Schools, code clubs and hobbyists keep asking us for a small desk robot arm that they can build themselves and then drive with two thumbsticks. I'd like us to make that kit. It should turn, reach, lift and grip, and whatever it holds has to stay level all the way, because the lessons are about stacking and sorting. It must be a cheap product. Plan for 3,000 a year.

It should lift 30 g at 200 mm from its turning axis, sweep at least 150°, and take things up to 35 mm wide. It stands free on a classroom desk, with no clamp, and mustn't fall over while it does that. The base, controller included, has to fit in 170 x 110 mm, and the whole arm should weigh under 350 g for postage. The controller must be an Uno R3 pattern board, since teachers already have lessons for it, and there should be somewhere to plug in a four-pin radio module later. It runs on 5 V and draws 14 W at most. Pupils will have the computer's lead plugged in at the same time as the adapter, in any order, and that must not harm either. Buyers have a screwdriver, a small spanner and cutters. They should not have to glue or solder structural or electrical parts.

We have our own workshop with printers, a router, a laser cutter, a small mill and an electronics bench. We also have the usual outside suppliers for moulding, sheet metal, turned parts, circuit boards, fasteners and hobby motors. Use whatever suits.

**Design reasoning**

## What the desk asks

Three demands pull against each other: 30 g at 200 mm, free standing, on a base no wider than 110 mm. The load must also stay level, and everything must run on 14 W. The worst cases are the arm turned square to the base (tipping) and the arm leaned right back (shoulder and elbow servos).

## Main choices

| Choice | Taken | Alternative | Why the alternative loses |
|---|---|---|---|
| Keeping the load level | two parallelograms, no motor | a fifth servo at the wrist | five stalled servos draw 5 x 0.65 A x 5 V = 16 W, over the limit |
| Servo size | 9 g class | standard size, about 40 g | four add some 125 g and take 298 g to about 423 g |
| Place of the elbow servo | in the turret, with crank and push rod | at the elbow | its weight would ride on the arm and use up tipping margin |
| Structure | flat cut plates | moulded pieces | 27 outlines would need 27 cavities for 3,000 kits a year |
| Turning axis | the base servo's own shaft | separate slewing bearing | one more bought part in a cheap kit; the price is some wobble |

## Reach and levelling

The upper arm and forearm are 80 mm each. The shoulder lies 20.6 mm ahead of the turning axis and the grip point 69.4 mm ahead of the wrist. With the upper arm 35° and the forearm 17° off level, reach is 20.6 + 65.5 + 76.5 + 69.4 = 232 mm.

A rod from the right wall holds a triangle at the elbow parallel to the turret, and a second rod holds the hand parallel to the triangle. Both rods are 80 mm between holes, like the links they follow, so the hand stays level in every pose, but for play in the pivots.

The elbow servo's shaft is 10.6 mm behind the shoulder, so crank, push rod and forearm tail are not an exact parallelogram. That only makes the elbow's ratio vary, and levelling doesn't depend on it.

## Torque at each axis

Each servo stalls at 0.18 N m. I take half, 0.09 N m, as lasting.

- **Elbow, full stretch.** Hand 32 g, load 30 g and about 7 g of forearm make 0.68 N at 76 mm, or 52 N mm. The tail lever is 24.3 mm, so the push rod carries 2.1 N. On a 30.9 mm crank lever that is 0.066 N m. Leaned right back, the wrist rises 105 mm per radian of the crank, which makes 0.071 N m.
- **Shoulder, leaned back to 40° from level.** The wrist rises 119 mm per radian, so 0.68 N x 0.119 m = 0.08 N m. The arm's own weight brings it to about 0.09 N m, all of the lasting torque before friction.
- **Base.** It sees friction and inertia only.
- **Gripper.** With levers of 14.4 mm at the crank and 13.5 mm at the jaw, stall gives 180 x 13.5 / 14.4 / (2 x 34.4) = 2.5 N at each jaw when shut, and about 1.7 N wide open. Holding 30 g at a friction of 0.3 takes 0.5 N.

## Standing free

From estimated group masses, the centre of mass with the arm sideways at 200 mm is (30 x 200 + 32 x 140 + 15 x 85 + 23 x 40 + 71 x 8) / 310 = 42.7 mm from the axis. The base plate is 109 mm wide, with its feet at the very edges. They touch the desk out to 53.7 mm, so 11 mm is left. A lift starting at a tenth of g adds 0.1 x (30 x 146 + 32 x 86) = 713 g mm, and it takes 310 x 11 = 3,410 g mm to tip the arm. A 94 mm plate would leave only 2 mm, or 664 g mm, against 763 g mm from the same lift, and the arm would tip.

The same moment, 0.13 N m, hangs on the base servo's 5 mm journal. The cross horn's long arms therefore lie fore and aft, with screws 24 mm apart.

## One sheet for the whole frame

The 36 cut pieces are all of 3 mm acrylic sheet. Sheets are measured and used from 2.8 to 3.2 mm. Slots are 0.25 mm over nominal, so the thickest sheet still enters. Laser cutting needs no tooling, but every shape must be flat, so corners are made with tabs, slots and trapped nuts.

| Pieces | Material | Process |
|---|---|---|
| Base and pivot plates, three servo collars | acrylic | laser-cut |
| Turret floor, walls, cross members, shoulder support | acrylic | laser-cut |
| Bars, web, cranks, rods, forearms, triangle, washers | acrylic | laser-cut |
| Gripper plates, wrist pieces, jaws, link | acrylic | laser-cut; the two plates also engraved |
| Shield | FR4 | etched and soldered before packing |
| Two setting blocks, as a tool | PLA | printed |
| Screws, nuts | steel | bought |
| Board spacers, ties | nylon | bought |
| Servos, horns, controller, thumbsticks, feet | various | bought |

## Pivots without nuts

An M3 screw turns freely in a 3.2 mm hole in one link and cuts its thread in a 2.6 mm hole in the next. It is run in until it nips, then backed off a fifth of a turn: 0.5 mm pitch / 5 = 0.1 mm of end play. The thread should strip at about 400 N, an estimate to be tested; the arm puts under 30 N on any of these screws. Loose washers make up the offsets between layers.

## Gripper

The servo stands shaft down between two plates, which also trap the wrist pieces. A 22 mm crank drives one jaw through a link, and teeth at the jaw roots turn the other. At 36° per jaw the tips open 46 mm, and the rearmost serrations 37 mm. The crank's screw hangs 8 mm below the jaws, so very flat things can't be picked off the desk. Whether the lessons need them is to be asked.

## Power, controls and leads

The shield plugs into the Uno-pattern board. It carries both thumbsticks, four servo headers, a four-way radio socket and its own USB-C inlet for 5 V, 3 A. Four stalled servos take 2.6 A and the shield's lamp 0.02 A, so 13.1 W. A computer port can't supply that, so the servos run only from the inlet, through a resettable fuse. From that rail a small step-up converter feeds the controller's VIN pin with 7 V, at which the board shuts off its USB supply. The logic then takes 7 V x 0.1 A / 0.85 = 0.8 W, which makes 13.9 W in all. The converter's output diode stops current going back to the servos. This diode, the fuse and the two 5.1 kΩ resistors that switch a USB-C adapter on aren't in the model yet.

The turret's leads are tied to a lug behind the shoulder support and hang in loops of 90 mm or more to their plugs. The gripper's lead needs a 150 mm extension.

## Building and repair

1. Stick on the feet. Collar the base servo to the pivot plate and set the plate on the two printed 11.5 mm blocks that are packed with the kit as a tool. Drive the four post screws from below.
2. Build each turret wall with its servo, then join floor, support, cross members and walls.
3. Seat the turret on the base spline, then add the forearms, triangle and upper rod; the other two rods come with the walls.
4. Build the gripper aside and pin it between the forearms.
5. Fit the boards, plug in and tie the leads.

Each servo is held by a clamped plate, so a worn one can be changed without breaking a joint.

## Check against the brief

| Target | Verdict |
|---|---|
| 200 mm reach | met, 232 mm |
| 30 g at 200 mm | under stall everywhere; a long hold leaned back uses all the lasting torque before friction, so the control program must prevent it; to be tested, as is wear of the base servo's journal |
| Free standing | met at 200 mm for slow moves only, with 11 mm to spare at rest; a lift starting at a tenth of g uses 713 of the 3,410 g mm that tip it. A lift at 0.48 g tips it, and so does a turn at the servo's 500°/s: (0.03 x 0.2 + 0.032 x 0.14) x 8.7² = 0.8 N outward, at 42 mm up or more. The control program must limit both; quick lifts and turns are to be tested |
| Load stays level | level by geometry, but not shown with play: leaned back to 40°, rear rod and upper arm run only 45.7 x sin 17° = 13 mm apart, so 0.1 mm at each of three pivots tilts the load by 1.3°. Pivot play is to be tested, and the 3.2 mm holes cut closer if stacks suffer |
| 150° sweep | met, 180° |
| 35 mm objects | opening met, 37 mm at the narrowest serrations; each jaw is then splayed by over 30°, so the grip on flat-sided things that wide is to be tested, and the fingers reshaped if it slips. Smooth round ones must be taken right in, up to the gear teeth: a friction of 0.3 holds only up to 17°, so the serrations would push them out forward. Behind the serrations the fingers slope inward by atan(4.65 / 7.7) = 31°, and a 35 mm round is held there with the jaws at 34°, a splay of only 3° |
| Base 170 x 110 mm | met, 150 x 109 mm |
| Under 350 g | met, 298 g: the groups estimated for tipping add up to 280 g without the load, and the rest is an allowance |
| 5 V, 14 W | 13.9 W: too close for estimated currents, so the draw with all four servos stalled is to be measured, and the servos moved in turn if it is over |
| Both leads in, any order | not shown yet: the board compares half of VIN with 3.3 V, and the converter's 7 V / 2 = 3.5 V shuts off its USB supply with only 6% to spare, so its tolerance must keep VIN above 6.6 V. With a plain diode to the 5 V pin, the adapter could feed back through the controller into the port of a computer that is switched off. The bought board, fed by the converter, is still to be tested in that case |
| Uno R3 pattern, radio socket | met |
| Hand tools, no glue or solder | met, with the two setting blocks packed in the kit; the feet are self-adhesive |
| Cheap, 3,000 a year | no tooling for the frame; not costed, so parts and cutting time must be priced |

These weak spots stay open:

- At full stretch with 30 g and square to the base, the centre of mass is (30 x 232 + 32 x 172 + 15 x 98 + 23 x 40 + 71 x 8) / 310 = 49.7 mm out. That leaves 4 mm, or 1,240 g mm, and a lift starting at 0.14 g tips the arm. The control program, which isn't in the model, must therefore hold full stretch to within 50° of straight ahead.
- There are no end stops, so the control program must keep the links apart and the arm within its stable reach. It can't without power, so the walls need stops.
- There is no brake, so the arm may sag without power. The buyer must say if it needs a rest.
- There is no stop button; pulling the adapter stops it. The shield needs a switch in the servo rail.
- The elbow servo's lead loops outside the turret and can snag. The left wall needs a slot to tie it to.

design.py (build123d, millimetres) builds the pieces and their assembly, and ends with product, the parts list, where each made piece names the folder of its shop programs. Its other words: bodies: what moves as one, the first standing still; joins: how the copies of a body hold; joints: a tree, each at 0 in the pose drawn; loops: pins that close a linkage; couples: gears, screws, belts and cables; cables: drawn only; order: each copy with the way it comes from, and how far; show: about six seconds of the product at work; in_place: wound, tied or threaded where it sits; yearly: how many are made in a year; spec: the ratings, loads, sizes and flows of such a product; drives: what moves each axis; tools: tool points with their payload. Part 1 of 2:

FILE: design.py
"""Four-servo desk arm of laser-cut smoked acrylic, with its controller and a two-stick shield.

Left and right are as seen from behind. In the coordinates of base, turret and gripper alike, -x is forward and -y is left.
"""

import math

from build123d import *


# ---------------------------------------------------------------- sheet and fits
T, GAUGE = 3, 0.2  # cast acrylic; each sheet is measured, and cut only if it lies within this of its thickness
PLAY = 0.05  # on each face of a link that turns: its screw is run in until it nips, and backed off a fifth of a turn
FIT = 0.25  # of a tab or nut in its slot; it takes the thickest sheet
CLEAR, EYE = 3.3, 3.2  # free fit on M3, and the closer hole that turns on it
PILOT = 2.6  # an M3 machine screw cuts its own thread in this hole, and the tight thread locks it
CORNER = 3
NUT_FLATS, NUT_H = 5.5, 2.4  # ISO 4032 M3
LOCK_NUT_H, LOCK_RING_D = 4, 5.2  # ISO 10511 M3, on the base servo's collar
NUT_DEPTH = 3  # from a plate's end to its trapped nut
WASHER_D = 10

# ---------------------------------------------------------------- 9 g servo of the SG90 pattern; z = 0 is the output side of its ears
SERVO_L, SERVO_W = 22.6, 12.2
SERVO_LID, SERVO_DECK, SERVO_TOP = -18.4, 4.3, 8.3
SERVO_SEAMS = (-15, -4)
SERVO_SHAFT = 5.3  # from the middle of the case
SERVO_BUMP, SERVO_BUMP_D = -0.6, 5.4
EAR_SPAN, EAR_HOLES, EAR_T = 32.2, 27.8, 2.5
CASE_SCREWS = (19.6, 9.2)
LEAD_Z, WIRE_D = -14.5, 1.2
SPLINE_D, SPLINE_ROOT, SPLINE_TEETH, SPLINE_TOP = 4.8, 4.4, 20, 11.5
JOURNAL_D, JOURNAL_DEPTH = 5, 5
HORN_SEAT, HORN_T, HORN_HUB, HORN_ARM, HORN_TIP = 9.15, 1.5, 7, 14, 4.2  # servo and horn stand 32 high
HORN_STUB, HUB_FIT = 6, 0.15  # the short arms of the cross horn; the hub in its plate
HORN_FLOOR = 12.4  # the centre screw bears here
HORN_SCREW, BAR_SCREW = 12, 10  # the holes of the horn that are used
HORN_SLOT = (8, 14.5, 2.3)  # from, to, width
WINDOW = (23, 12.5)
LEAD_NOTCH = (2, 4.4)
COLLAR = (46, 25)
COLLAR_SCREWS = 19
COLLAR_BOSS = 11  # round the screws of the outer collars, where these bend most

# ---------------------------------------------------------------- base
FOOT_D, FOOT_H = 10, 5
FEET = [(x, y) for x in (-36, 90) for y in (-49.5, 49.5)]  # at the very edges, for the widest stance
BASE_L, BASE_W, BASE_R, BASE_FRONT = 150, 109, 10, -46
SPARE_HOLES = [(47, -41), (54, -36), (83, -36)]
POST_PITCH, POST_L, POST_PROUD = 48, 18, 0.5
PIVOT_PLATE = 57
BASE_AXIS = (-3.5, 0)
BASE_TOP = FOOT_H + T
PIVOT_Z = FOOT_H + POST_L - POST_PROUD - T

# ---------------------------------------------------------------- turret; x from the base axis, z from the walls' lower edge
FLOOR_Z = 3
FLOOR_TABS = (12, 23.5)  # from and to, on each side of the axis
CROSS_X = 27
WALL_FRONT, WALL_REAR, WALL_H = -31.5, 31, 37
NOSE_X, NOSE_CHIN = -42, (-40, 9)
TALL_WALL = [(WALL_REAR, 36), (24.5, 47)]
REAR_SCREW_Z, REAR_TABS, REAR_H = 11, [(2, 7), (14.5, 19.5)], 19.5
FRONT_SCREW_Z, FRONT_TAB, FRONT_H = 8, (1.6, 4.8), 14.5
FRONT_NUTS = (9, 2)  # left, behind the collar, and right
SCOOP = (8.5, 12, 8)  # from, to and floor of the gap that the shoulder horn swings through
CRANK_NOTCH = (1, 4, 11.5)  # side room below and above, and floor, of the gap that the elbow crank and its screw dip into
CROSS_FOOT = 1
SUPPORT_TABS = {-1: (7, 11.5), 1: (8, REAR_H)}  # in the front and the rear cross member
SUPPORT_FEET, SUPPORT_ARCH, SUPPORT_R = 17, (29, 2.5), 5.5
SUPPORT_BACK = [(CROSS_X - T / 2, REAR_H), (-10, REAR_H)]
SUPPORT_LUG = (38, 11)  # end and underside of the lug that the leads are tied to
SIDE_SERVO = Vector(-15.3, 24)  # the same window in both walls
SHOULDER = SIDE_SERVO - Vector(SERVO_SHAFT, 0)  # the right servo has its shaft forward
CRANK_AXIS = SIDE_SERVO + Vector(SERVO_SHAFT, 0)  # the left servo has its shaft and its lead to the rear

# ---------------------------------------------------------------- links
LINK, CRANK = 80, 35
BAR_W, BAR_BOSS = 10, 13
ROD_W = 8
FOREARM_W, FOREARM_BOSS, WRIST_BOSS = 8.5, 12, 10
FOREARM_SLOT = (32, 6)  # from the wrist, length
LEVEL_REAR, LEVEL_FRONT = Vector(42, 18), Vector(-8, 19)  # short sides of the two levelling parallelograms
TRIANGLE_EYES, TRIANGLE_HOLLOWS = (5, 4.2, 4.2), (75, 85, 20)
TRIANGLE_SLOT = (Vector(4, 14), 10, 2.6, 28)  # middle, length, width, slope
WEB_TOP, WEB_FOOT, WEB_STEP = 69, 12, (20, 7)
WEB_TAB = 6
WEB_LEFT_TABS, WEB_RIGHT_TABS = (WEB_FOOT + WEB_TAB / 2, WEB_TOP - WEB_TAB / 2), (26, WEB_TOP - WEB_TAB / 2)
WEB_LEFT_SCREW, WEB_RIGHT_SCREW = 47.5, 36.5
WEB_WINDOWS, WEB_WINDOW = (23, 60), (11, 9, 8)  # places; length, width, middle from the left bar

# ---------------------------------------------------------------- gripper; from the wrist axis
GRIP_W, GRIP_REAR, GRIP_NOSE = 26.5, 19.5, -39.5
GRIP_SCREWS = (30, 18)
WRIST_BODY, WRIST_TABS = 12, 24
WRIST_GROOVE = (2, 0.3)  # engraved across both plates, so that the wrist screws pass between them
LUG_D, LUG_ROOT = 8.4, 2
MODULE, TEETH, PRESSURE, BACKLASH = 1.4, 12, 25, 0.15
JAW_X, JAW_Y = -35, MODULE * TEETH / 2
FINGER_W, FINGER_KNEES, JAW_L = 7.5, (25, 21.5), 37
SERRATION, SERRATIONS = (2.6, 1.1), 3  # pitch and depth; count
LOBE_R, LOBE_ANGLE, LOBE_D = 15, 105, 8  # where the link takes the right jaw
GRIP_CRANK, GRIP_HUB, GRIP_LINK = 22, 15, 31
JAW_OPEN, GRIP_SQUEEZE = 36, 8  # of each jaw; how far the servo is sent past shut, to take up the play and press

# ---------------------------------------------------------------- the lower y of each layer across the turret
Y_LEFT = -26  # inner face of the left wall
Y_CRANK = Y_LEFT + EAR_T + HORN_SEAT  # and the left forearm
Y_PUSH_ROD = Y_CRANK + T + PLAY
Y_LEFT_BAR = Y_PUSH_ROD + T
Y_SUPPORT = Y_LEFT_BAR + T + PLAY
Y_GRIPPER = Y_PUSH_ROD + GRIP_W / 2  # its middle
Y_WRIST_WASHERS = Y_GRIPPER + GRIP_W / 2
Y_RIGHT_FOREARM = Y_WRIST_WASHERS + 3 * T + PLAY
Y_RIGHT_BAR = Y_RIGHT_FOREARM - T - PLAY
Y_TRIANGLE = Y_RIGHT_BAR - T - PLAY
Y_UPPER_ROD = Y_TRIANGLE - T - PLAY
Y_LUG = Y_UPPER_ROD - 2 * T - PLAY
Y_RIGHT = Y_RIGHT_BAR + HORN_SEAT  # inner face of the right wall
Y_REAR_ROD = Y_RIGHT - T - PLAY
WRIST_Y = Y_LUG - Y_GRIPPER
WEB_W = Y_RIGHT_BAR - Y_LEFT_BAR - T
Z_JAW = -EAR_T / 2 - 2 * T - PLAY
Z_GRIP_LINK = Z_JAW - T - PLAY  # between the jaw and the crank
Z_GRIP_CRANK = -EAR_T / 2 - HORN_SEAT - T

# ---------------------------------------------------------------- electronics, in the coordinates of the Arduino Uno R3 pattern
PCB, PITCH, PIN, PIN_HOLE = 1.6, 2.54, 0.64, 1
CONTACT = 0.6  # the spring contact that grips a pin
UNO_AT, SPACER_H = (103, -34.3), 8
BOARD_SCREW, BOARD_CLEAR, BOARD_NUT = 2.5, 2.9, (5, 2)  # M2.5, whose 4.5 head passes the socket strip; ISO 4032 across flats and high
UNO_OUTLINE = [(0, 0), (66.04, 0), (66.04, 2.54), (68.58, 5.08), (68.58, 37.85), (66.04, 40.39), (66.04, 51.82), (64.52, 53.34), (0, 53.34)]
UNO_HOLES, UNO_HOLE_D = [(13.97, 2.54), (15.24, 50.8), (66.04, 7.62), (66.04, 35.56)], 3.2
UNO_STRIPS = {"power": (27.94, 2.54, 8), "analog": (50.8, 2.54, 6), "high": (18.8, 50.8, 10), "low": (45.72, 50.8, 8)}  # first pin, count
SOCKET_H, STRIP_H, PIN_IN, PIN_OUT = 8.5, 2.5, 6, 1.2
USB_AT, JACK_AT, RESET_AT = (-6.3, 38.1), (-3, 7.8), (6.3, 49)
JACK_L, JACK_W, JACK_AXIS, JACK_PIN = 14, 8.8, 6.3, 2
USB_MIDDLE, USB_DEPTH, USB_TONGUE, USB_BLOCK = 5.6, 8.5, (5.6, 3.2), (7, 11, 9.6)
UNO_RESISTORS = [(4.5, 26.5), (4.5, 29.5), (8.5, 23.5), (8.5, 26.5), (8.5, 29.5), (11, 18.5), (13, 15.5), (16.5, 16), (16.5, 21.5)]
CRYSTALS, UNO_CAPS = [(27, 35), (38, 26)], [(18.5, 9.5), (25.5, 9.5)]
SHIELD_OUTLINE = [(12.5, 0), (66.04, 0), (66.04, 2.54), (68.58, 5.08), (68.58, 23), (73.5, 26), (73.5, 51.34), (71.5, 53.34), (12.5, 53.34), (10.5, 51.34), (10.5, 2)]
SHIELD_HOLE = UNO_HOLES[2]
SERVO_HEADERS = [(27.94 + k * PITCH, 43.5) for k in range(4)]  # base, shoulder, elbow, gripper
PLUG, CRIMP = (2.5, 7.8, 14), 3  # a wire ends so deep in its housing
LAMP_AT, LAMP_D, LAMP_H, RADIO_AT = (57.5, 44), 5, 7.5, (71, 48)
INLET_AT, INLET = (70.1, 32), (6.8, 8.94, 3.2)  # USB-C power socket of the GCT USB4125 pattern, behind the right stick
INLET_LEGS, INLET_SLOT = [(x, y) for x in (-3, 0.8) for y in (-4.32, 4.32)], (1.2, 0.6)
CONVERTER_AT, COIL_AT = (40.25, 26), (40.25, 21)  # steps 5 V up to 7 V for the controller; between the sticks, clear of their caps
STICKS = [(23.5, 20.5), (57, 20.5)]
STICK_FRAME, STICK_H, STICK_PIVOT, STICK_TILT = 14, 11, 6.5, 23
STICK_POT, STICK_SWITCH, STICK_BUTTON = (3.4, 9.6), (11, 7.5, 3), 2.6
STICK_PINS = {  # from the lever's axis
    "x": [(-8.7, k * 2.5) for k in (-1, 0, 1)],
    "y": [(k * 2.5, 8.7) for k in (-1, 0, 1)],
    "switch": [(x, y) for y in (-8.2, -12.7) for x in (-3.25, 3.25)],
    "frame": [(x, y) for y in (-5, 5) for x in (-6.4, 6.4)],
}
GIMBAL, LEVER_HUB, LEVER_D, LEVER_TOP = (8, 12), 5.5, 4.2, 22
CAP_R, CAP_WALL, CAP_RIM, CAP_NECK, CAP_D, CAP_TOP = 14, 1.2, 10.5, 10.5, 20, 26.5
EXTENSION, EXTENSION_DEPTH = (4, 10, 18), 7  # shrouded socket of the gripper lead's extension, and how far the plug goes in
EXTENSION_AT, EXTENSION_TIE = (3, 14), 8  # it lies on the turret floor, and is tied to it at this x
TIE_W, TIE_T, TIE_SLOT = 3.6, 1, (4.2, 2.3)
TIE_X, TIE_RAIL, TIE_LOOP = 33.5, 3, (8, 8)  # the tie holds the leads on the rail over the lug's slot; inside of its loop

# ---------------------------------------------------------------- pose and ranges
YAW, UPPER_ARM_ANGLE, FOREARM_ANGLE, JAW_ANGLE = 23, 93, 214, 5
SHOULDER_RANGE, CRANK_RANGE = (40, 160), (-10, 110)  # upper arm and crank, from level rearward


def polar(r, angle):
    return Vector(r * math.cos(math.radians(angle)), r * math.sin(math.radians(angle)))


def heading(a, b):
    return math.degrees(math.atan2(b.Y - a.Y, b.X - a.X))


def crossing(a, ra, b, rb):
    """The point ra from a and rb from b that lies to the right of the line from a to b."""
    d = (b - a).length
    return a + polar(ra, heading(a, b) - math.degrees(math.acos((ra**2 + d**2 - rb**2) / (2 * ra * d))))


ELBOW = SHOULDER + polar(LINK, UPPER_ARM_ANGLE)
WRIST = ELBOW + polar(LINK, FOREARM_ANGLE)
TAIL = ELBOW - polar(CRANK, FOREARM_ANGLE)
CRANK_PIN = crossing(CRANK_AXIS, CRANK, TAIL, LINK)
CRANK_ANGLE = heading(CRANK_AXIS, CRANK_PIN)
GRIP_AXIS, LEFT_PIVOT, RIGHT_PIVOT = Vector(SERVO_SHAFT, 0), Vector(JAW_X, -JAW_Y), Vector(JAW_X, JAW_Y)
JAW_PIN = RIGHT_PIVOT + polar(LOBE_R, LOBE_ANGLE - JAW_ANGLE)
GRIP_PIN = crossing(GRIP_AXIS, GRIP_CRANK, JAW_PIN, GRIP_LINK)
GRIP_ANGLE = heading(GRIP_AXIS, GRIP_PIN)
GRIP_SHUT, GRIP_OPEN = (heading(GRIP_AXIS, crossing(GRIP_AXIS, GRIP_CRANK, RIGHT_PIVOT + polar(LOBE_R, LOBE_ANGLE - a), GRIP_LINK)) for a in (0, JAW_OPEN))


# ================================================================ features that several plates share
def holes(places, d):
    with Locations(*places):
        Circle(d / 2, mode=Mode.SUBTRACT)


def patch(x0, x1, y0, y1, mode=Mode.ADD):
    with Locations(((x0 + x1) / 2, (y0 + y1) / 2)):
        Rectangle(abs(x1 - x0), abs(y1 - y0), mode=mode)


def mortise(x0, x1, y0, y1):
    """The slot for a tab of these sizes."""
    with Locations(((x0 + x1) / 2, (y0 + y1) / 2)):
        Rectangle(abs(x1 - x0) + FIT, abs(y1 - y0) + FIT, mode=Mode.SUBTRACT)


def strap(x0, x1, width):
    with Locations(((x0 + x1) / 2, 0)):
        SlotCenterToCenter(x1 - x0, width)


def t_slot(at, angle, screw_length, nut_depth=NUT_DEPTH):
    """Room for an M3 screw that comes through the next plate, and for its nut."""
    with Locations(Location(at, angle)):
        Rectangle(2 * (screw_length - T + 0.5), CLEAR, mode=Mode.SUBTRACT)
        with Locations((nut_depth, 0)):
            Rectangle(NUT_H + FIT, NUT_FLATS + FIT, align=(Align.MIN, Align.CENTER), mode=Mode.SUBTRACT)


def servo_window(at, hole, angle=0):
    with Locations(Location(at, angle)):
        Rectangle(*WINDOW, mode=Mode.SUBTRACT)
        holes([(0, -COLLAR_SCREWS / 2), (0, COLLAR_SCREWS / 2)], hole)


def lead_notch(at=(0, 0)):
    """Lets the lead pass as the servo's lid goes through the window."""
    with Locations(at):
        patch(0, WINDOW[0] / 2 + LEAD_NOTCH[0], -LEAD_NOTCH[1] / 2, LEAD_NOTCH[1] / 2, Mode.SUBTRACT)


def horn_seat(angles=(0,)):
    """The hole for a horn's hub, and a slot for each screw that draws its arm down."""
    start, end, width = HORN_SLOT
    Circle((HORN_HUB + HUB_FIT) / 2, mode=Mode.SUBTRACT)
    for angle in angles:
        with Locations(polar((start + end) / 2, angle)):
            SlotOverall(end - start, width, rotation=angle, mode=Mode.SUBTRACT)


def corners(sketch, *points):
    return [v for v in sketch.vertices() if any((Vector(v) - Vector(p)).length < 0.01 for p in points)]


def blend(sketch, x, boss, radius):
    """Rounds the inside corners where a boss at x meets its bar."""
    fillet([v for v in sketch.vertices() if abs(math.hypot(v.X - x, v.Y) - boss / 2) < 0.01 and abs(v.Y) > 1], radius)


# ================================================================ base
BASE_MIDDLE = BASE_FRONT + BASE_L / 2
POSTS = [(x * POST_PITCH / 2, y * POST_PITCH / 2) for x in (-1, 1) for y in (-1, 1)]
SPACERS = [(UNO_AT[0] - y, UNO_AT[1] + x) for x, y in UNO_HOLES]
BASE_SERVO = (BASE_AXIS[0], BASE_AXIS[1] - SERVO_SHAFT)


def make_base_plate():
    with BuildPart() as part:
        with BuildSketch():
            with Locations((BASE_MIDDLE, 0)):
                RectangleRounded(BASE_L, BASE_W, BASE_R)
            RectangleRounded(PIVOT_PLATE, PIVOT_PLATE, CORNER, rotation=45, mode=Mode.SUBTRACT)  # the base servo dips into it
            holes(POSTS + SPARE_HOLES, CLEAR)
            holes(SPACERS, BOARD_CLEAR)
        extrude(amount=T)
    return part.part


def make_pivot_plate():
    with BuildPart() as part:
        with BuildSketch():
            RectangleRounded(PIVOT_PLATE, PIVOT_PLATE, CORNER)
            holes(POSTS, PILOT)
            servo_window(BASE_SERVO, CLEAR, 90)
        extrude(amount=T)
    return part.part


def make_outer_collar():
    with BuildPart() as part:
        with BuildSketch() as sketch:
            RectangleRounded(*COLLAR, CORNER)
            SlotCenterToCenter(COLLAR_SCREWS, COLLAR_BOSS, rotation=90)
            fillet([v for v in sketch.vertices() if abs(abs(v.Y) - COLLAR[1] / 2) < 0.01 and abs(v.X) < COLLAR_BOSS], 12)
            servo_window((0, 0), CLEAR)
            lead_notch()
        extrude(amount=T)
    return part.part


def make_inner_collar():
    with BuildPart() as part:
        with BuildSketch():
            RectangleRounded(*COLLAR, CORNER)
            servo_window((0, 0), PILOT)
            lead_notch()
        extrude(amount=T)
    return part.part


# ================================================================ turret
FLOOR_END = CROSS_X - T / 2


def make_turret_floor():
    with BuildPart() as part:
        with BuildSketch():
            patch(-FLOOR_TABS[1], FLOOR_END, Y_LEFT, Y_RIGHT)  # stops short of the front nuts
            for way in (-1, 1):
                patch(way * FLOOR_TABS[0], way * FLOOR_TABS[1], Y_LEFT - T, Y_RIGHT + T)
                mortise(way * SUPPORT_FEET, way * FLOOR_END, Y_SUPPORT, Y_SUPPORT + T)
            horn_seat((0, 180))  # the horn's long arms lie fore and aft, against the arm's moment
            with Locations((EXTENSION_TIE, EXTENSION_AT[1])):
                with GridLocations(0, EXTENSION[1] + TIE_SLOT[1], 1, 2):
                    Rectangle(*TIE_SLOT, mode=Mode.SUBTRACT)
        extrude(amount=T)
    return part.part


def wall(top, collar_hole, pivots=(), notched=False):
    outline = [(WALL_FRONT, 0), (WALL_REAR, 0), *top, (NOSE_X, WALL_H), NOSE_CHIN, (WALL_FRONT, NOSE_CHIN[1])]
    with BuildPart() as part:
        with BuildSketch() as sketch:
            Polygon(*outline, align=None)
            fillet(corners(sketch, *outline[2:-1]), CORNER)
            fillet(corners(sketch, *outline[:2], outline[-1]), CORNER / 2)
            servo_window(SIDE_SERVO, collar_hole)
            if notched:
                lead_notch(SIDE_SERVO)
            for way in (-1, 1):
                mortise(way * FLOOR_TABS[0], way * FLOOR_TABS[1], FLOOR_Z, FLOOR_Z + T)
            for tab in REAR_TABS:
                mortise(FLOOR_END, FLOOR_END + T, *tab)
            mortise(-FLOOR_END - T, -FLOOR_END, *FRONT_TAB)
            holes([(CROSS_X, REAR_SCREW_Z), (-CROSS_X, FRONT_SCREW_Z)], CLEAR)
            for pivot in pivots:
                holes([pivot], PILOT)
        extrude(amount=T)
    return part.part


def make_left_wall():
    return wall([(WALL_REAR, WALL_H)], CLEAR, notched=True)


def make_right_wall():
    return wall(TALL_WALL, PILOT, [SHOULDER + LEVEL_REAR])


def make_rear_cross_member():
    low, high, floor = CRANK_NOTCH
    with BuildPart() as part:
        with BuildSketch() as sketch:
            patch(Y_LEFT, Y_RIGHT, CROSS_FOOT, REAR_H)
            for tab in REAR_TABS:
                patch(Y_LEFT - T, Y_RIGHT + T, *tab)
            t_slot((Y_LEFT, REAR_SCREW_Z), 0, 10)
            t_slot((Y_RIGHT, REAR_SCREW_Z), 180, 12)
            Polygon((Y_CRANK - low, floor), (Y_SUPPORT, floor), (Y_SUPPORT, REAR_H), (Y_CRANK - high, REAR_H), align=None, mode=Mode.SUBTRACT)
            fillet(corners(sketch, (Y_CRANK - low, floor)), 1.5)
            mortise(Y_SUPPORT, Y_SUPPORT + T, *SUPPORT_TABS[1])
        extrude(amount=T)
    return part.part


def make_front_cross_member():
    with BuildPart() as part:
        with BuildSketch() as sketch:
            patch(Y_LEFT, Y_RIGHT, CROSS_FOOT, FRONT_H)
            patch(Y_LEFT - T, Y_RIGHT + T, *FRONT_TAB)
            patch(Y_LEFT, Y_LEFT + EAR_T + T + 2 * FIT, SIDE_SERVO.Y - COLLAR[1] / 2 - FIT, FRONT_H, Mode.SUBTRACT)  # clears the inner collar
            patch(Y_RIGHT - SCOOP[0], Y_RIGHT - SCOOP[1], SCOOP[2], FRONT_H, Mode.SUBTRACT)
            fillet(corners(sketch, *[(Y_RIGHT - y, SCOOP[2]) for y in SCOOP[:2]]), 1)
            t_slot((Y_LEFT, FRONT_SCREW_Z), 0, 16, FRONT_NUTS[0])
            t_slot((Y_RIGHT, FRONT_SCREW_Z), 180, 8, FRONT_NUTS[1])
            mortise(Y_SUPPORT, Y_SUPPORT + T, *SUPPORT_TABS[-1])
        extrude(amount=T)
    return part.part


def make_shoulder_support():
    floor = FLOOR_Z + T
    with BuildPart() as part:
        with BuildSketch() as sketch:
            Polygon((-FLOOR_END, floor), (FLOOR_END, floor), *SUPPORT_BACK, SHOULDER + polar(SUPPORT_R, 45), (-FLOOR_END, SHOULDER.Y), align=None)
            fillet(corners(sketch, SUPPORT_BACK[1]), 6)
            with Locations(SHOULDER):
                Circle(SUPPORT_R)
            for way, tab in SUPPORT_TABS.items():
                patch(way * FLOOR_END, way * (FLOOR_END + T), *tab)
                patch(way * SUPPORT_FEET, way * FLOOR_END, FLOOR_Z, floor)
            patch(FLOOR_END, *SUPPORT_LUG, REAR_H)
            fillet(corners(sketch, SUPPORT_LUG, (SUPPORT_LUG[0], REAR_H)), CORNER / 2)
            with Locations((TIE_X, REAR_H - TIE_RAIL)):
                Rectangle(*TIE_SLOT, align=(Align.CENTER, Align.MAX), mode=Mode.SUBTRACT)
            with Locations((0, floor)):
                RectangleRounded(SUPPORT_ARCH[0], 2 * SUPPORT_ARCH[1], 1.5, mode=Mode.SUBTRACT)  # bridges the base horn
            holes([SHOULDER], PILOT)
        extrude(amount=T)
    return part.part


# ================================================================ arm
def upper_arm_bar(tabs, screw, driven):
    with BuildPart() as part:
        with BuildSketch() as sketch:
            strap(0, LINK, BAR_W)
            Circle(BAR_BOSS / 2)
            blend(sketch, 0, BAR_BOSS, 5)
            for x in tabs:
                mortise(x - WEB_TAB / 2, x + WEB_TAB / 2, -T / 2, T / 2)
            holes([(screw, 0)], CLEAR)
            holes([(LINK if driven else 0, 0)], EYE)
            if driven:
                horn_seat()
            else:
                holes([(LINK, 0)], PILOT)
        extrude(amount=T)
    return part.part


def make_left_bar():
    return upper_arm_bar(WEB_LEFT_TABS, WEB_LEFT_SCREW, driven=False)


def make_right_bar():
    return upper_arm_bar(WEB_RIGHT_TABS, WEB_RIGHT_SCREW, driven=True)


def make_web():
    with BuildPart() as part:
        with BuildSketch() as sketch:
            patch(WEB_FOOT, WEB_TOP, 0, WEB_W)
            patch(WEB_FOOT, WEB_STEP[0], WEB_W - WEB_STEP[1], WEB_W, Mode.SUBTRACT)  # clears the horn and its screw
            fillet(corners(sketch, (WEB_STEP[0], WEB_W - WEB_STEP[1])), CORNER)
            for tabs, y in ((WEB_LEFT_TABS, -T), (WEB_RIGHT_TABS, WEB_W)):
                for x in tabs:
                    patch(x - WEB_TAB / 2, x + WEB_TAB / 2, y, y + T)
            t_slot((WEB_LEFT_SCREW, 0), 90, 12)
            t_slot((WEB_RIGHT_SCREW, WEB_W), 270, 12)
            with Locations(*[(x, WEB_WINDOW[2]) for x in WEB_WINDOWS]):
                RectangleRounded(*WEB_WINDOW[:2], 1.5, mode=Mode.SUBTRACT)
        extrude(amount=T)
    return part.part


def crank(length, hub, hole):
    with BuildPart() as part:
        with BuildSketch() as sketch:
            strap(0, length, ROD_W)
            Circle(hub / 2)
            blend(sketch, 0, hub, 2)
            horn_seat()
            holes([(length, 0)], hole)
        extrude(amount=T)
    return part.part


def make_elbow_crank():
    return crank(CRANK, BAR_BOSS, PILOT)


def make_rod():
    with BuildPart() as part:
        with BuildSketch():
            strap(0, LINK, ROD_W)
            holes([(0, 0), (LINK, 0)], EYE)
        extrude(amount=T)
    return part.part


def forearm_slot():
    with Locations((LINK - FOREARM_SLOT[0], 0)):
        Rectangle(FOREARM_SLOT[1], T, mode=Mode.SUBTRACT)


def make_left_forearm():
    with BuildPart() as part:
        with BuildSketch() as sketch:
            strap(-CRANK, LINK, FOREARM_W)
            Circle(FOREARM_BOSS / 2)
            blend(sketch, 0, FOREARM_BOSS, 2)
            holes([(0, 0), (LINK, 0)], EYE)
            holes([(-CRANK, 0)], PILOT)
            forearm_slot()
        extrude(amount=T)
    return part.part


def make_right_forearm():
    with BuildPart() as part:
        with BuildSketch() as sketch:
            strap(0, LINK, FOREARM_W)
            Circle(FOREARM_BOSS / 2)
            with Locations((LINK, 0)):
                Circle(WRIST_BOSS / 2)
            blend(sketch, 0, FOREARM_BOSS, 5)
            blend(sketch, LINK, WRIST_BOSS, 5)
            holes([(0, 0), (LINK, 0)], EYE)
            forearm_slot()
        extrude(amount=T)
    return part.part


def make_triangle():
    eyes = list(zip((Vector(0, 0), LEVEL_REAR, LEVEL_FRONT), TRIANGLE_EYES))
    sides = []  # each is a hollow arc that touches two eyes
    for (a, ra), (b, rb), r in zip(eyes, eyes[1:] + eyes[:1], TRIANGLE_HOLLOWS):
        centre = crossing(a, ra + r, b, rb + r)
        sides.append((a + polar(ra, heading(a, centre)), b + polar(rb, heading(b, centre)), r))
    with BuildPart() as part:
        with BuildSketch():
            with BuildLine():
                for (start, end, r), following, (eye, radius) in zip(sides, sides[1:] + sides[:1], eyes[1:] + eyes[:1]):
                    RadiusArc(start, end, r)
                    ThreePointArc(end, eye + polar(radius, heading(end, following[0]) - 90), following[0])
            make_face()
            holes([(0, 0), LEVEL_REAR, LEVEL_FRONT], PILOT)
            with Locations(TRIANGLE_SLOT[0]):
                SlotOverall(*TRIANGLE_SLOT[1:], mode=Mode.SUBTRACT)
        extrude(amount=T)
    return part.part


def make_spacer_washer():
    """It slips over a pivot screw."""
    with BuildPart() as part:
        with BuildSketch():
            Circle(WASHER_D / 2)
            holes([(0, 0)], EYE)
        extrude(amount=T)
    return part.part


# ================================================================ gripper
GRIP_HOLES = [(x * GRIP_SCREWS[0] / 2, y * GRIP_SCREWS[1] / 2) for x in (-1, 1) for y in (-1, 1)]
WRIST_H = EAR_T / 2 + T


def gripper_frame(front):
    """A plate round the servo, with a notch for each wrist piece."""
    with Locations(((front + GRIP_REAR) / 2, 0)):
        RectangleRounded(GRIP_REAR - front, GRIP_W, CORNER)
    Rectangle(*WINDOW, mode=Mode.SUBTRACT)
    mortise(-WRIST_BODY / 2, WRIST_BODY / 2, -WRIST_Y - T, WRIST_Y + T)


def wrist_groove():
    with Locations((0, 0, T)):
        Box(WRIST_GROOVE[0], GRIP_W, WRIST_GROOVE[1], align=(Align.CENTER, Align.CENTER, Align.MAX), mode=Mode.SUBTRACT)


def make_gripper_collar():
    with BuildPart() as part:
        with BuildSketch():
            gripper_frame(-GRIP_REAR)
            lead_notch()
            holes(GRIP_HOLES, CLEAR)
        extrude(amount=T)
        wrist_groove()
    return part.part


def make_gripper_plate():
    with BuildPart() as part:
        with BuildSketch():
            gripper_frame(GRIP_NOSE)
            holes(GRIP_HOLES + [LEFT_PIVOT, RIGHT_PIVOT], PILOT)
        extrude(amount=T)
        wrist_groove()
    return part.part


def wrist_cross():
    """The body stands in both plates' notches; the tabs are clamped between the plates."""
    Rectangle(WRIST_BODY, 2 * WRIST_H)
    Rectangle(WRIST_TABS, EAR_T)


def make_wrist_piece():
    with BuildPart() as part:
        with BuildSketch():
            wrist_cross()
            holes([(0, 0)], PILOT)
        extrude(amount=T)
    return part.part


def make_wrist_lug():
    across = polar(LUG_D / 2, heading(Vector(0, 0), LEVEL_FRONT) - 90)
    with BuildPart() as part:
        with BuildSketch():
            wrist_cross()
            Polygon((-WRIST_BODY / 2, WRIST_H), (LUG_ROOT, WRIST_H), LEVEL_FRONT + across, LEVEL_FRONT - across, align=None)
            with Locations(LEVEL_FRONT):
                Circle(LUG_D / 2)
            holes([(0, 0), LEVEL_FRONT], PILOT)
        extrude(amount=T)
    return part.part


def gear(first):
    """Involute teeth all round, each flank one arc; the first tooth points along the given angle."""
    pitch_r, pressure = MODULE * TEETH / 2, math.radians(PRESSURE)
    base_r, tip_r, root_r = pitch_r * math.cos(pressure), pitch_r + MODULE, pitch_r - 1.25 * MODULE

    def half(r):
        angle = math.acos(min(base_r / r, 1))
        return math.degrees((math.pi * MODULE / 2 - BACKLASH) / (2 * pitch_r) + math.tan(pressure) - pressure - math.tan(angle) + angle)

    flank, step = (base_r, (base_r + tip_r) / 2, tip_r), 360 / TEETH
    with BuildLine() as line:
        for k in range(TEETH):
            a = first + k * step
            ThreePointArc(*[polar(r, a - half(r)) for r in flank])
            ThreePointArc(polar(tip_r, a - half(tip_r)), polar(tip_r, a), polar(tip_r, a + half(tip_r)))
            ThreePointArc(*[polar(r, a + half(r)) for r in reversed(flank)])
            ThreePointArc(polar(base_r, a + half(base_r)), polar(root_r, a + step / 2), polar(base_r, a + step - half(base_r)))
    return Face(line.wire())


def jaw(inward, first_tooth, lobe):
    """Drawn shut: the finger points forward, and its crests lie on the gripper's middle plane."""
    pitch, depth = SERRATION
    crests = [(-JAW_L + k * pitch / 2, JAW_Y - depth * (k % 2)) for k in range(2 * SERRATIONS + 1)]
    finger = [(0, -FINGER_W / 2), (-FINGER_KNEES[0], -FINGER_W / 2), (-JAW_L, JAW_Y - 2 * depth), *crests, (-FINGER_KNEES[1], FINGER_W / 2), (0, FINGER_W / 2)]
    teeth = gear(first_tooth)
    with BuildPart() as part:
        with BuildSketch():
            add(teeth)
            Polygon(*[(x, inward * y) for x, y in finger][::-inward], align=None)
            if lobe:
                with Locations(polar(LOBE_R / 2, LOBE_ANGLE)):
                    SlotCenterToCenter(LOBE_R, LOBE_D, rotation=LOBE_ANGLE)
                holes([polar(LOBE_R, LOBE_ANGLE)], EYE)
            holes([(0, 0)], EYE)
        extrude(amount=T)
    return part.part


def make_left_jaw():
    return jaw(1, 90, lobe=False)


def make_right_jaw():
    return jaw(-1, 270 + 180 / TEETH, lobe=True)


def make_gripper_crank():
    return crank(GRIP_CRANK, GRIP_HUB, EYE)


def make_gripper_link():
    with BuildPart() as part:
        with BuildSketch():
            strap(0, GRIP_LINK, ROD_W)
            holes([(0, 0), (GRIP_LINK, 0)], PILOT)
        extrude(amount=T)
    return part.part


# ================================================================ shield
def row(first_x, y, count):
    return [(first_x + k * PITCH, y) for k in range(count)]


def header_pins(x, y):
    """Ground, supply and signal of one servo header."""
    return [(x, y + k * PITCH) for k in (-1, 0, 1)]


def stick_pins(at, kind):
    return [(at[0] + x, at[1] + y) for x, y in STICK_PINS[kind]]


LAMP_PINS = row(*LAMP_AT, 2)
RADIO_PINS = [(RADIO_AT[0], RADIO_AT[1] - k * PITCH) for k in range(4)]


def make_shield():
    pins = [p for strip in UNO_STRIPS.values() for p in row(*strip)] + [p for at in SERVO_HEADERS for p in header_pins(*at)]
    pins += [p for at in STICKS for kind in STICK_PINS for p in stick_pins(at, kind)] + LAMP_PINS + RADIO_PINS
    with BuildPart() as part:
        with BuildSketch():
            Polygon(*SHIELD_OUTLINE, align=None)
            holes([SHIELD_HOLE], UNO_HOLE_D)
            holes(pins, PIN_HOLE)
            with Locations(INLET_AT):
                with Locations(*INLET_LEGS):
                    SlotOverall(*INLET_SLOT, mode=Mode.SUBTRACT)
        extrude(amount=PCB)
    return part.part


# ================================================================ bought parts
UP = (Align.CENTER, Align.CENTER, Align.MIN)
DOWN = (Align.CENTER, Align.CENTER, Align.MAX)


def make_screw(d, length, head_d, head_h, point=0.36):
    """Cross-recessed pan head."""
    with BuildPart() as part:
        with BuildSketch(Plane.XZ) as sketch:
            tip = (max(d / 2 - point, 0.2), -length)
            Polygon((0, -length), tip, (d / 2, point - length), (d / 2, 0), (head_d / 2, 0), (head_d / 2, head_h), (0, head_h), align=None)
            fillet(corners(sketch, (head_d / 2, head_h)), 0.55 * head_h)
        revolve(axis=Axis.Z)
        with BuildSketch(Plane.XY.offset(head_h)):
            Rectangle(0.55 * head_d, 0.13 * head_d)
            Rectangle(0.13 * head_d, 0.55 * head_d)
        extrude(amount=-0.6 * head_h, mode=Mode.SUBTRACT)
    return part.part


def make_nut(d=3, flats=NUT_FLATS, height=NUT_H):
    with BuildPart() as part:
        with BuildSketch():
            RegularPolygon(flats / 2, 6, major_radius=False)
            holes([(0, 0)], d)
        extrude(amount=height)
        with BuildSketch(Plane.XZ):
            Polygon((0, 0), (flats / 2, 0), (flats / 2 + 0.6, 0.45), (flats / 2 + 0.6, height - 0.45), (flats / 2, height), (0, height), align=None)
        revolve(axis=Axis.Z, mode=Mode.INTERSECT)
    return part.part


def make_lock_nut():
    nut = make_nut()
    with BuildPart() as part:
        add(nut)
        with BuildSketch(Plane.XY.offset(NUT_H)):
            Circle(LOCK_RING_D / 2)
            holes([(0, 0)], 3)
        extrude(amount=LOCK_NUT_H - NUT_H)
        fillet(part.edges().group_by(Axis.Z)[-1].sort_by(SortBy.RADIUS)[-1], 0.4)
    return part.part


def make_foot():
    with BuildPart() as part:
        Cone(0.42 * FOOT_D, FOOT_D / 2, FOOT_H, align=DOWN)
    return part.part


def make_board_spacer():
    with BuildPart() as part:
        with BuildSketch():
            RegularPolygon(BOARD_NUT[0] / 2, 6, major_radius=False)
            holes([(0, 0)], BOARD_SCREW)
        extrude(amount=SPACER_H)
    return part.part


def make_servo_case():
    with BuildPart() as part:
        with BuildSketch(Plane.XY.offset(SERVO_LID)):
            RectangleRounded(SERVO_L, SERVO_W, 0.8)
        extrude(amount=SERVO_DECK - SERVO_LID)
        with BuildSketch(*[Plane.XY.offset(z) for z in SERVO_SEAMS]):  # lid, body and gear cap
            Rectangle(SERVO_L + 1, SERVO_W + 1)
            RectangleRounded(SERVO_L - 0.4, SERVO_W - 0.4, 0.6, mode=Mode.SUBTRACT)
        extrude(amount=0.25, mode=Mode.SUBTRACT)
        with BuildSketch():
            RectangleRounded(EAR_SPAN, SERVO_W, 1)
        extrude(amount=-EAR_T)
        with Locations((-EAR_HOLES / 2, 0, 0), (EAR_HOLES / 2, 0, 0)):
            Cylinder(1, EAR_T, align=DOWN, mode=Mode.SUBTRACT)
        with Locations((-EAR_SPAN / 2, 0, 0), (EAR_SPAN / 2, 0, 0)):
            Box(EAR_SPAN - EAR_HOLES, 1.1, EAR_T, align=DOWN, mode=Mode.SUBTRACT)
        with BuildSketch(Plane.XY.offset(SERVO_DECK)):
            with Locations((SERVO_SHAFT, 0)):
                Circle(SERVO_W / 2 - 0.3)
            strap(SERVO_BUMP, SERVO_SHAFT, SERVO_BUMP_D)
        extrude(amount=SERVO_TOP - SERVO_DECK)
        with Locations((SERVO_SHAFT, 0, SERVO_TOP)):
            Cylinder(JOURNAL_D / 2 + 0.03, JOURNAL_DEPTH, align=DOWN, mode=Mode.SUBTRACT)
        with Locations((0, 0, SERVO_LID)):
            with GridLocations(*CASE_SCREWS, 2, 2):
                Cylinder(1.1, 0.9, align=UP, mode=Mode.SUBTRACT)
        with Locations((SERVO_L / 2, 0, LEAD_Z)):  # the lead's mouth
            Box(3, 3 * WIRE_D + 0.6, WIRE_D + 0.4, mode=Mode.SUBTRACT)
    return part.part


def make_case_screw():
    """The head of one of the four long screws that close a servo."""
    with BuildPart() as part:
        Cylinder(1.05, 0.9, align=UP)
        for angle in (0, 90):
            Box(1.3, 0.3, 0.4, rotation=(0, 0, angle), align=UP, mode=Mode.SUBTRACT)
    return part.part


def spline():
    Polygon(*[polar((SPLINE_ROOT if k % 2 else SPLINE_D) / 2, k * 180 / SPLINE_TEETH) for k in range(2 * SPLINE_TEETH)], align=None)


def make_servo_output():
    with BuildPart() as part:
        with Locations((0, 0, SERVO_TOP)):
            Cylinder(JOURNAL_D / 2, JOURNAL_DEPTH - 0.05, align=DOWN)
        with BuildSketch(Plane.XY.offset(SERVO_TOP)):
            spline()
        extrude(amount=SPLINE_TOP - SERVO_TOP)
        with Locations((0, 0, SPLINE_TOP)):
            Cylinder(1, 5, align=DOWN, mode=Mode.SUBTRACT)
    return part.part


def make_horn(arms):
    top = HORN_SEAT + T + HORN_T
    with BuildPart() as part:
        with BuildSketch(Plane.XY.offset(HORN_SEAT + T)):
            if arms == 4:
                SlotCenterToCenter(2 * HORN_STUB, HORN_TIP, rotation=90)
                holes([(0, -HORN_STUB), (0, HORN_STUB)], 1.4)
            for way in (1, -1)[:arms]:
                Polygon((0, -way * 3.1), (way * HORN_ARM, -way * HORN_TIP / 2), (way * HORN_ARM, way * HORN_TIP / 2), (0, way * 3.1), align=None)
                with Locations((way * HORN_ARM, 0)):
                    Circle(HORN_TIP / 2)
                holes([(way * x, 0) for x in range(6, HORN_ARM + 1, 2)], 1.4)
        extrude(amount=HORN_T)
        with Locations((0, 0, top)):
            Cylinder(HORN_HUB / 2, top - HORN_SEAT, align=DOWN)
            CounterBoreHole(1.1, 2.3, top - HORN_FLOOR)
        with BuildSketch(Plane.XY.offset(HORN_SEAT)):
            spline()
        extrude(amount=SPLINE_TOP - HORN_SEAT, mode=Mode.SUBTRACT)
    return part.part


def make_controller_board():
    """z = 0 is its top."""
    with BuildPart() as part:
        with BuildSketch():
            Polygon(*UNO_OUTLINE, align=None)
            holes(UNO_HOLES, UNO_HOLE_D)
        extrude(amount=-PCB)
    return part.part


def make_usb_socket():
    """The shell of a USB type B socket; its mouth is at x = 0."""
    length, width, height = 16.2, 12, 10.9
    with BuildPart() as part:
        Box(length, width, height, align=(Align.MIN, Align.CENTER, Align.MIN))
        fillet(part.edges().filter_by(Axis.X).group_by(Axis.Z)[-1], 0.5)
        with BuildSketch(Plane.YZ) as sketch:
            with Locations((0, USB_MIDDLE)):
                Rectangle(8.45, 7.8)
                chamfer(sketch.vertices().group_by(Axis.Y)[-1], 1.4)
        extrude(amount=USB_DEPTH, mode=Mode.SUBTRACT)
        with Locations((USB_DEPTH, 0, USB_MIDDLE)):
            Box(*USB_BLOCK, align=(Align.MIN, Align.CENTER, Align.CENTER), mode=Mode.SUBTRACT)
        with Locations((length - 3, 0, height)):  # the seam of the rear cover
            Box(0.3, width, 0.2, align=DOWN, mode=Mode.SUBTRACT)
    return part.part


def make_usb_tongue():
    """The insulator; the shell is folded round its block."""
    with BuildPart() as part:
        with BuildSketch(Plane.YZ.offset(USB_DEPTH)):
            with Locations((0, USB_MIDDLE)):
                Rectangle(*USB_TONGUE)
        extrude(amount=0.5 - USB_DEPTH)
        chamfer(part.edges().group_by(Axis.X)[0], 0.4)
        with Locations((USB_DEPTH, 0, USB_MIDDLE)):
            Box(*USB_BLOCK, align=(Align.MIN, Align.CENTER, Align.CENTER))
    return part.part


def make_power_jack():
    """For a 5.5 x 2.1 barrel plug; its mouth is at x = 0."""
    with BuildPart() as part:
        Box(3.5, 9, 10.9, align=(Align.MIN, Align.CENTER, Align.MIN))
        with BuildSketch(Plane.YZ):
            patch(-JACK_W / 2, JACK_W / 2, 0, JACK_AXIS)
            with Locations((0, JACK_AXIS)):
                Circle(JACK_W / 2)
        extrude(amount=JACK_L)
        with Locations(Plane.YZ.shift_origin((0, 0, JACK_AXIS))):
            Cylinder(3.15, 10, align=UP, mode=Mode.SUBTRACT)
            Cylinder(JACK_PIN / 2, JACK_L, align=UP, mode=Mode.SUBTRACT)
    return part.part


def make_jack_pin():
    """The centre pin, and the tag that leads from it down to the board."""
    with BuildPart() as part:
        with BuildSketch(Plane.YZ.offset(JACK_L)):
            with Locations((0, JACK_AXIS)):
                Circle(JACK_PIN / 2)
        extrude(amount=1 - JACK_L)
        fillet(part.edges().group_by(Axis.X)[0], 0.4 * JACK_PIN)
        with Locations((JACK_L, 0)):
            Box(0.4, 3, JACK_AXIS + JACK_PIN, align=(Align.MIN, Align.CENTER, Align.MIN))
    return part.part

def make_jack_tag():
    """The sleeve's contact, on the jack's side."""
    with BuildPart() as part:
        with Locations((JACK_L - 3, -JACK_W / 2)):
            Box(2.4, 0.4, JACK_AXIS - 1, align=(Align.CENTER, Align.MAX, Align.MIN))
    return part.part


def make_power_inlet():
    """USB type C, for power only; its mouth faces +x."""
    length, width, height = INLET
    mouth = Plane.YZ.offset(length / 2).shift_origin((length / 2, 0, height / 2))
    with BuildPart() as part:
        with BuildSketch(mouth):
            RectangleRounded(width, height, 1.2)
        extrude(amount=-length)
        with BuildSketch(mouth):
            SlotOverall(8.34, 2.56)
            Rectangle(6.69, 0.7, mode=Mode.SUBTRACT)
        extrude(amount=-6.2, mode=Mode.SUBTRACT)
        with Locations(*[(x, y, height / 2) for x, y in INLET_LEGS]):
            Box(0.8, 0.28, height / 2 + 1, align=DOWN)
    return part.part


def make_socket_strip(count):
    with BuildPart() as part:
        with BuildSketch():
            patch(-PITCH / 2, (count - 0.5) * PITCH, -PITCH / 2, PITCH / 2)
        extrude(amount=SOCKET_H)
        with Locations(*[(x, y, SOCKET_H) for x, y in row(0, 0, count)]):
            Box(CONTACT, CONTACT, PIN_IN + 0.5, align=DOWN, mode=Mode.SUBTRACT)
    return part.part


def make_radio_socket():
    ways = row(0, 0, len(RADIO_PINS))
    with BuildPart() as part:
        with BuildSketch():
            patch(-PITCH / 2, ways[-1][0] + PITCH / 2, -PITCH / 2, PITCH / 2)
        extrude(amount=SOCKET_H)
        with Locations(*ways):
            Box(CONTACT, CONTACT, PCB + PIN_OUT, align=DOWN)
            with Locations((0, 0, SOCKET_H)):
                Box(1, 1, PIN_IN + 0.5, align=DOWN, mode=Mode.SUBTRACT)
    return part.part


def make_lamp():
    """LED of the T-1 3/4 size; its cathode is at the origin."""
    with BuildPart() as part:
        with Locations((PITCH / 2, 0)):
            Cylinder(LAMP_D / 2 + 0.4, 1, align=UP)
            Cylinder(LAMP_D / 2, LAMP_H, align=UP)
        fillet(part.edges().group_by(Axis.Z)[-1], LAMP_D / 2 - 0.1)
        with Locations(*row(0, 0, 2)):
            Box(CONTACT, CONTACT, PCB + PIN_OUT, align=DOWN)
    return part.part


def make_chip(length, width, height):
    with BuildPart() as part:
        Box(length, width, height, align=UP)
        chamfer(part.edges().group_by(Axis.Z)[-1], height / 5)
    return part.part


def make_reset_switch():
    with BuildPart() as part:
        Box(6, 6, 3.4, align=UP)
        with Locations((0, 0, 2)):
            Cylinder(1.7, 2, align=UP, mode=Mode.SUBTRACT)
    return part.part


def make_crystal():
    with BuildPart() as part:
        with BuildSketch():
            SlotOverall(11, 4.6)
        extrude(amount=3.6)
        fillet(part.edges().group_by(Axis.Z)[-1], 0.6)
    return part.part


def make_can(d, height):
    with BuildPart() as part:
        Cylinder(d / 2, height, align=UP)
        fillet(part.edges().group_by(Axis.Z)[-1], 0.4)
    return part.part


def make_pin_strip(count, rows=1):
    """Its body lies under z = 0; the short ends are soldered, the long ends plug in."""
    with BuildPart() as part:
        with BuildSketch():
            patch(-1.25, (count - 1) * PITCH + 1.25, -1.25, (rows - 1) * PITCH + 1.25)
        extrude(amount=-STRIP_H)
        with Locations(*[(x, y, PCB + PIN_OUT) for k in range(rows) for x, y in row(0, k * PITCH, count)]):
            Box(PIN, PIN, PCB + PIN_OUT + STRIP_H + PIN_IN, align=DOWN)
    return part.part


def make_servo_plug():
    """Three ways at 2.54 pitch, JR pattern, with two bevelled edges as its key."""
    with BuildPart() as part:
        Box(*PLUG, align=UP)
        chamfer(part.edges().filter_by(Axis.Z).group_by(Axis.X)[-1], 0.5)
        with Locations(*header_pins(0, 0)):
            Box(CONTACT, CONTACT, PIN_IN + 0.5, align=UP, mode=Mode.SUBTRACT)
            with Locations((0, 0, PLUG[2])):
                Box(1.7, 1.7, CRIMP, align=DOWN, mode=Mode.SUBTRACT)
    return part.part


def make_extension_socket():
    """Three pins at 2.54 pitch in a shroud for a JR plug; the plug seats on z = 0."""
    with BuildPart() as part:
        with Locations((0, 0, EXTENSION_DEPTH)):
            Box(*EXTENSION, align=DOWN)
        Box(PLUG[0] + FIT, PLUG[1] + FIT, EXTENSION_DEPTH, align=UP, mode=Mode.SUBTRACT)
        with Locations(*header_pins(0, 0)):
            Box(PIN, PIN, PIN_IN, align=UP)
            with Locations((0, 0, EXTENSION_DEPTH - EXTENSION[2])):
                Box(1.7, 1.7, CRIMP, align=UP, mode=Mode.SUBTRACT)
    return part.part


def make_cable_tie(width, height):
    """Drawn tight and clipped, with its head on top; what it holds runs along x, and z = 0 is the bottom of its loop."""
    with BuildPart() as part:
        with BuildSketch(Plane.YZ):
            with Locations((0, height / 2)):
                RectangleRounded(width + 2 * TIE_T, height + 2 * TIE_T, 2 * TIE_T)
                Rectangle(width, height, mode=Mode.SUBTRACT)
        extrude(amount=TIE_W / 2, both=True)
        with Locations((0, width / 2, height)):
            Box(TIE_W + 2 * TIE_T, 4.5, 3.5, align=(Align.CENTER, Align.MAX, Align.MIN))
        chamfer(part.edges().group_by(Axis.Z)[-1], 0.6)
    return part.part


def make_stick_base():
    """The moulded base with both potentiometers, the switch's seat and the pins; z = 0 is the board."""
    half, (pot_t, pot_w) = STICK_FRAME / 2, STICK_POT
    with BuildPart() as part:
        Box(STICK_FRAME, STICK_FRAME, 2, align=UP)
        with Locations((0, -half - STICK_SWITCH[1] / 2)):
            Box(*STICK_SWITCH, align=UP)
        for plane in (Plane.YZ.offset(-half - pot_t), Plane.XZ.offset(-half - pot_t)):
            with BuildSketch(plane) as sketch:
                patch(-pot_w / 2, pot_w / 2, 0, STICK_H - 1)
                fillet(sketch.vertices().group_by(Axis.Y)[-1], 2.5)
            extrude(amount=pot_t)
        with Locations(*[p for pins in STICK_PINS.values() for p in pins]):
            Cylinder(0.4, PCB + PIN_OUT, align=DOWN)
    return part.part


def make_stick_frame():
    """The steel cage with the gimbal's seat."""
    with BuildPart() as part:
        with Locations((0, 0, 2)):
            Box(STICK_FRAME, STICK_FRAME, STICK_H - 2, align=UP)
        fillet(part.edges().filter_by(Axis.Z), 1)
        with Locations((0, 0, STICK_PIVOT)):
            Cylinder(GIMBAL[0] / 2 + 0.05, GIMBAL[1] + 0.1, rotation=(0, 90, 0), mode=Mode.SUBTRACT)
            Cylinder(5.4, STICK_H, align=UP, mode=Mode.SUBTRACT)
    return part.part


def make_stick_gimbal():
    with BuildPart() as part:
        with Locations((0, 0, STICK_PIVOT)):
            Cylinder(GIMBAL[0] / 2, GIMBAL[1], rotation=(0, 90, 0))
            Cylinder(LEVER_HUB / 2 + 0.05, LEVER_D + 0.1, rotation=(90, 0, 0), mode=Mode.SUBTRACT)
            Box(2 * LEVER_D, LEVER_D + 0.1, GIMBAL[0], align=UP, mode=Mode.SUBTRACT)
    return part.part


def make_stick_switch():
    with BuildPart() as part:
        Box(6, 6, 1.6, align=UP)
        Cylinder(1.7, STICK_BUTTON, align=UP)
        with GridLocations(4.4, 4.4, 2, 2):  # the studs that hold its cover
            Cylinder(0.5, 1.9, align=UP)
    return part.part


def make_stick_trunnion():
    """It stands out of the cage, and presses the switch when the lever is pushed down"""
    with BuildPart() as part:
        with BuildSketch(Plane.XZ.offset(STICK_FRAME / 2)):
            with Locations((0, STICK_PIVOT)):
                Circle(1.7)
            patch(-2, 2, 0, STICK_SWITCH[2] + STICK_BUTTON, Mode.SUBTRACT)
        extrude(amount=4.5)
    return part.part


def make_stick_lever():
    with BuildPart() as part:
        with Locations((0, 0, STICK_PIVOT)):
            Cylinder(LEVER_HUB / 2, LEVER_D, rotation=(90, 0, 0))
            Cylinder(LEVER_D / 2 - 0.1, LEVER_TOP - STICK_PIVOT, align=UP)
    return part.part


def make_stick_cap():
    def dome(r, x=None, z=None):
        return (x, STICK_PIVOT + math.sqrt(r**2 - x**2)) if x else (math.sqrt(r**2 - (z - STICK_PIVOT) ** 2), z)

    neck, socket, inner = CAP_NECK / 2, LEVER_D / 2 - 0.1, CAP_R - CAP_WALL
    with BuildPart() as part:
        with BuildSketch(Plane.XZ) as sketch:
            with BuildLine():
                RadiusArc(dome(CAP_R, z=CAP_RIM), dome(CAP_R, x=neck), -CAP_R)
                Polyline(dome(CAP_R, x=neck), (neck, CAP_TOP - 4.5), (CAP_D / 2, CAP_TOP - 3.8), (CAP_D / 2, CAP_TOP - 1.5))
                TangentArc((0, CAP_TOP), (CAP_D / 2, CAP_TOP - 1.5), tangent=(1, 0))
                Polyline((0, CAP_TOP), (0, LEVER_TOP), (socket, LEVER_TOP), dome(inner, x=socket))
                RadiusArc(dome(inner, x=socket), dome(inner, z=CAP_RIM), inner)
                Line(dome(inner, z=CAP_RIM), dome(CAP_R, z=CAP_RIM))
            make_face()
            fillet(corners(sketch, (CAP_D / 2, CAP_TOP - 3.8), (CAP_D / 2, CAP_TOP - 1.5), dome(CAP_R, x=neck)), 0.9)
        revolve(axis=Axis.Z)
    return part.part


# ================================================================ places
BASE = Rot(0, 0, -90)
TURRET = BASE * Pos(*BASE_AXIS, PIVOT_Z + HORN_SEAT - FLOOR_Z) * Rot(0, 0, YAW)
GRIPPER = TURRET * Pos(WRIST.X, Y_GRIPPER, WRIST.Y)
UNO = BASE * Pos(*UNO_AT, BASE_TOP + SPACER_H + PCB) * Rot(0, 0, 90)
SHIELD = UNO * Pos(0, 0, SOCKET_H + STRIP_H)
SHIELD_TOP = SHIELD * Pos(0, 0, PCB)
FLIP = Rot(180, 0, 0)


def from_left(at, y, angle=0):
    """On the turret, at (x, z), with z pointing to the left."""
    return TURRET * Pos(at[0] if isinstance(at, tuple) else at.X, y, at[1] if isinstance(at, tuple) else at.Y) * Rot(90, 0, 0) * Rot(0, 0, angle)


def from_right(at, y, angle=0):
    return from_left(at, y, angle) * FLIP


def layer(at, y, angle=0):
    """A plate that stands along the arm, from y to y + T."""
    return from_left(at, y + T, angle)


def across(x):
    """A plate that stands across the turret, centred on x."""
    return TURRET * Plane.YZ.offset(x - T / 2).location


def on_arm(distance):
    return SHOULDER + polar(distance, UPPER_ARM_ANGLE)


def on_gripper(at, z, angle=0):
    return GRIPPER * Pos(at.X, at.Y, z) * Rot(0, 0, angle)


SERVOS = [  # base, shoulder, elbow, gripper
    BASE * Pos(*BASE_SERVO, PIVOT_Z) * Rot(0, 0, 90),
    from_left(SIDE_SERVO, Y_RIGHT + T, 180),
    from_right(SIDE_SERVO, Y_LEFT + EAR_T),
    GRIPPER * Pos(0, 0, -EAR_T / 2) * FLIP,
]
HORNS = [servo * Pos(SERVO_SHAFT, 0) * Rot(0, 0, angle) for servo, angle in zip(SERVOS, (YAW - 90, UPPER_ARM_ANGLE - 180, -CRANK_ANGLE, -GRIP_ANGLE))]
COLLAR_SIDES = (-COLLAR_SCREWS / 2, COLLAR_SCREWS / 2)
WEB = TURRET * Pos(SHOULDER.X, Y_LEFT_BAR + T, SHOULDER.Y) * Rot(0, -UPPER_ARM_ANGLE, 0) * Pos(0, 0, -T / 2)
STICK_PLACES = [SHIELD_TOP * Pos(*at) for at in STICKS]
HEADER_PLACES = [SHIELD_TOP * Pos(*at) for at in SERVO_HEADERS]
COUPLING = TURRET * Pos(*EXTENSION_AT, FLOOR_Z + T + EXTENSION[0] / 2) * Rot(0, -90, 0)
TIE = TURRET * Pos(TIE_X, Y_SUPPORT + TIE_LOOP[0] / 2, REAR_H - TIE_RAIL)

if __name__ == "__main__":
    m3 = {length: make_screw(3, length, 5.6, 2.4) for length in (8, 10, 12, 14, 16, POST_L)}
    low_screw, board_screw = make_screw(3, 8, 5.5, 2), make_screw(BOARD_SCREW, 16, 4.5, 1.7, 0.3)
    spline_screw, horn_screw = make_screw(2, 4, 4, 1.6, 0.24), make_screw(2, 6, 3.8, 1.66, 1.6)
    nut, lock_nut, board_nut = make_nut(), make_lock_nut(), make_nut(BOARD_SCREW, *BOARD_NUT)
    foot, board_spacer, washer, rod, outer_collar = make_foot(), make_board_spacer(), make_spacer_washer(), make_rod(), make_outer_collar()
    case, case_screw, output, single_horn = make_servo_case(), make_case_screw(), make_servo_output(), make_horn(1)
    socket_8, pins_8, plug = make_socket_strip(8), make_pin_strip(8), make_servo_plug()
    crystal, capacitor, chip_part = make_crystal(), make_can(6.3, 5.5), make_chip(2, 1.2, 0.8)
    stick_base, stick_frame, stick_switch = make_stick_base(), make_stick_frame(), make_stick_switch()
    stick_trunnion, stick_gimbal, stick_lever, stick_cap = make_stick_trunnion(), make_stick_gimbal(), make_stick_lever(), make_stick_cap()
    strip = {name: Pos(x, y) for name, (x, y, count) in UNO_STRIPS.items()}

    assembly = Compound(children=[
        BASE * Pos(0, 0, FOOT_H) * make_base_plate(),  # Base plate-1
        *[BASE * Pos(*at, FOOT_H) * foot for at in FEET],  # Foot
        *[BASE * Pos(*at, FOOT_H) * FLIP * m3[POST_L] for at in POSTS],  # Post screw
        *[BASE * Pos(*at, BASE_TOP) * nut for at in POSTS],  # Nut
        BASE * Pos(0, 0, PIVOT_Z) * make_pivot_plate(),  # Pivot plate-1

        *[place * case for place in SERVOS],  # Servo case
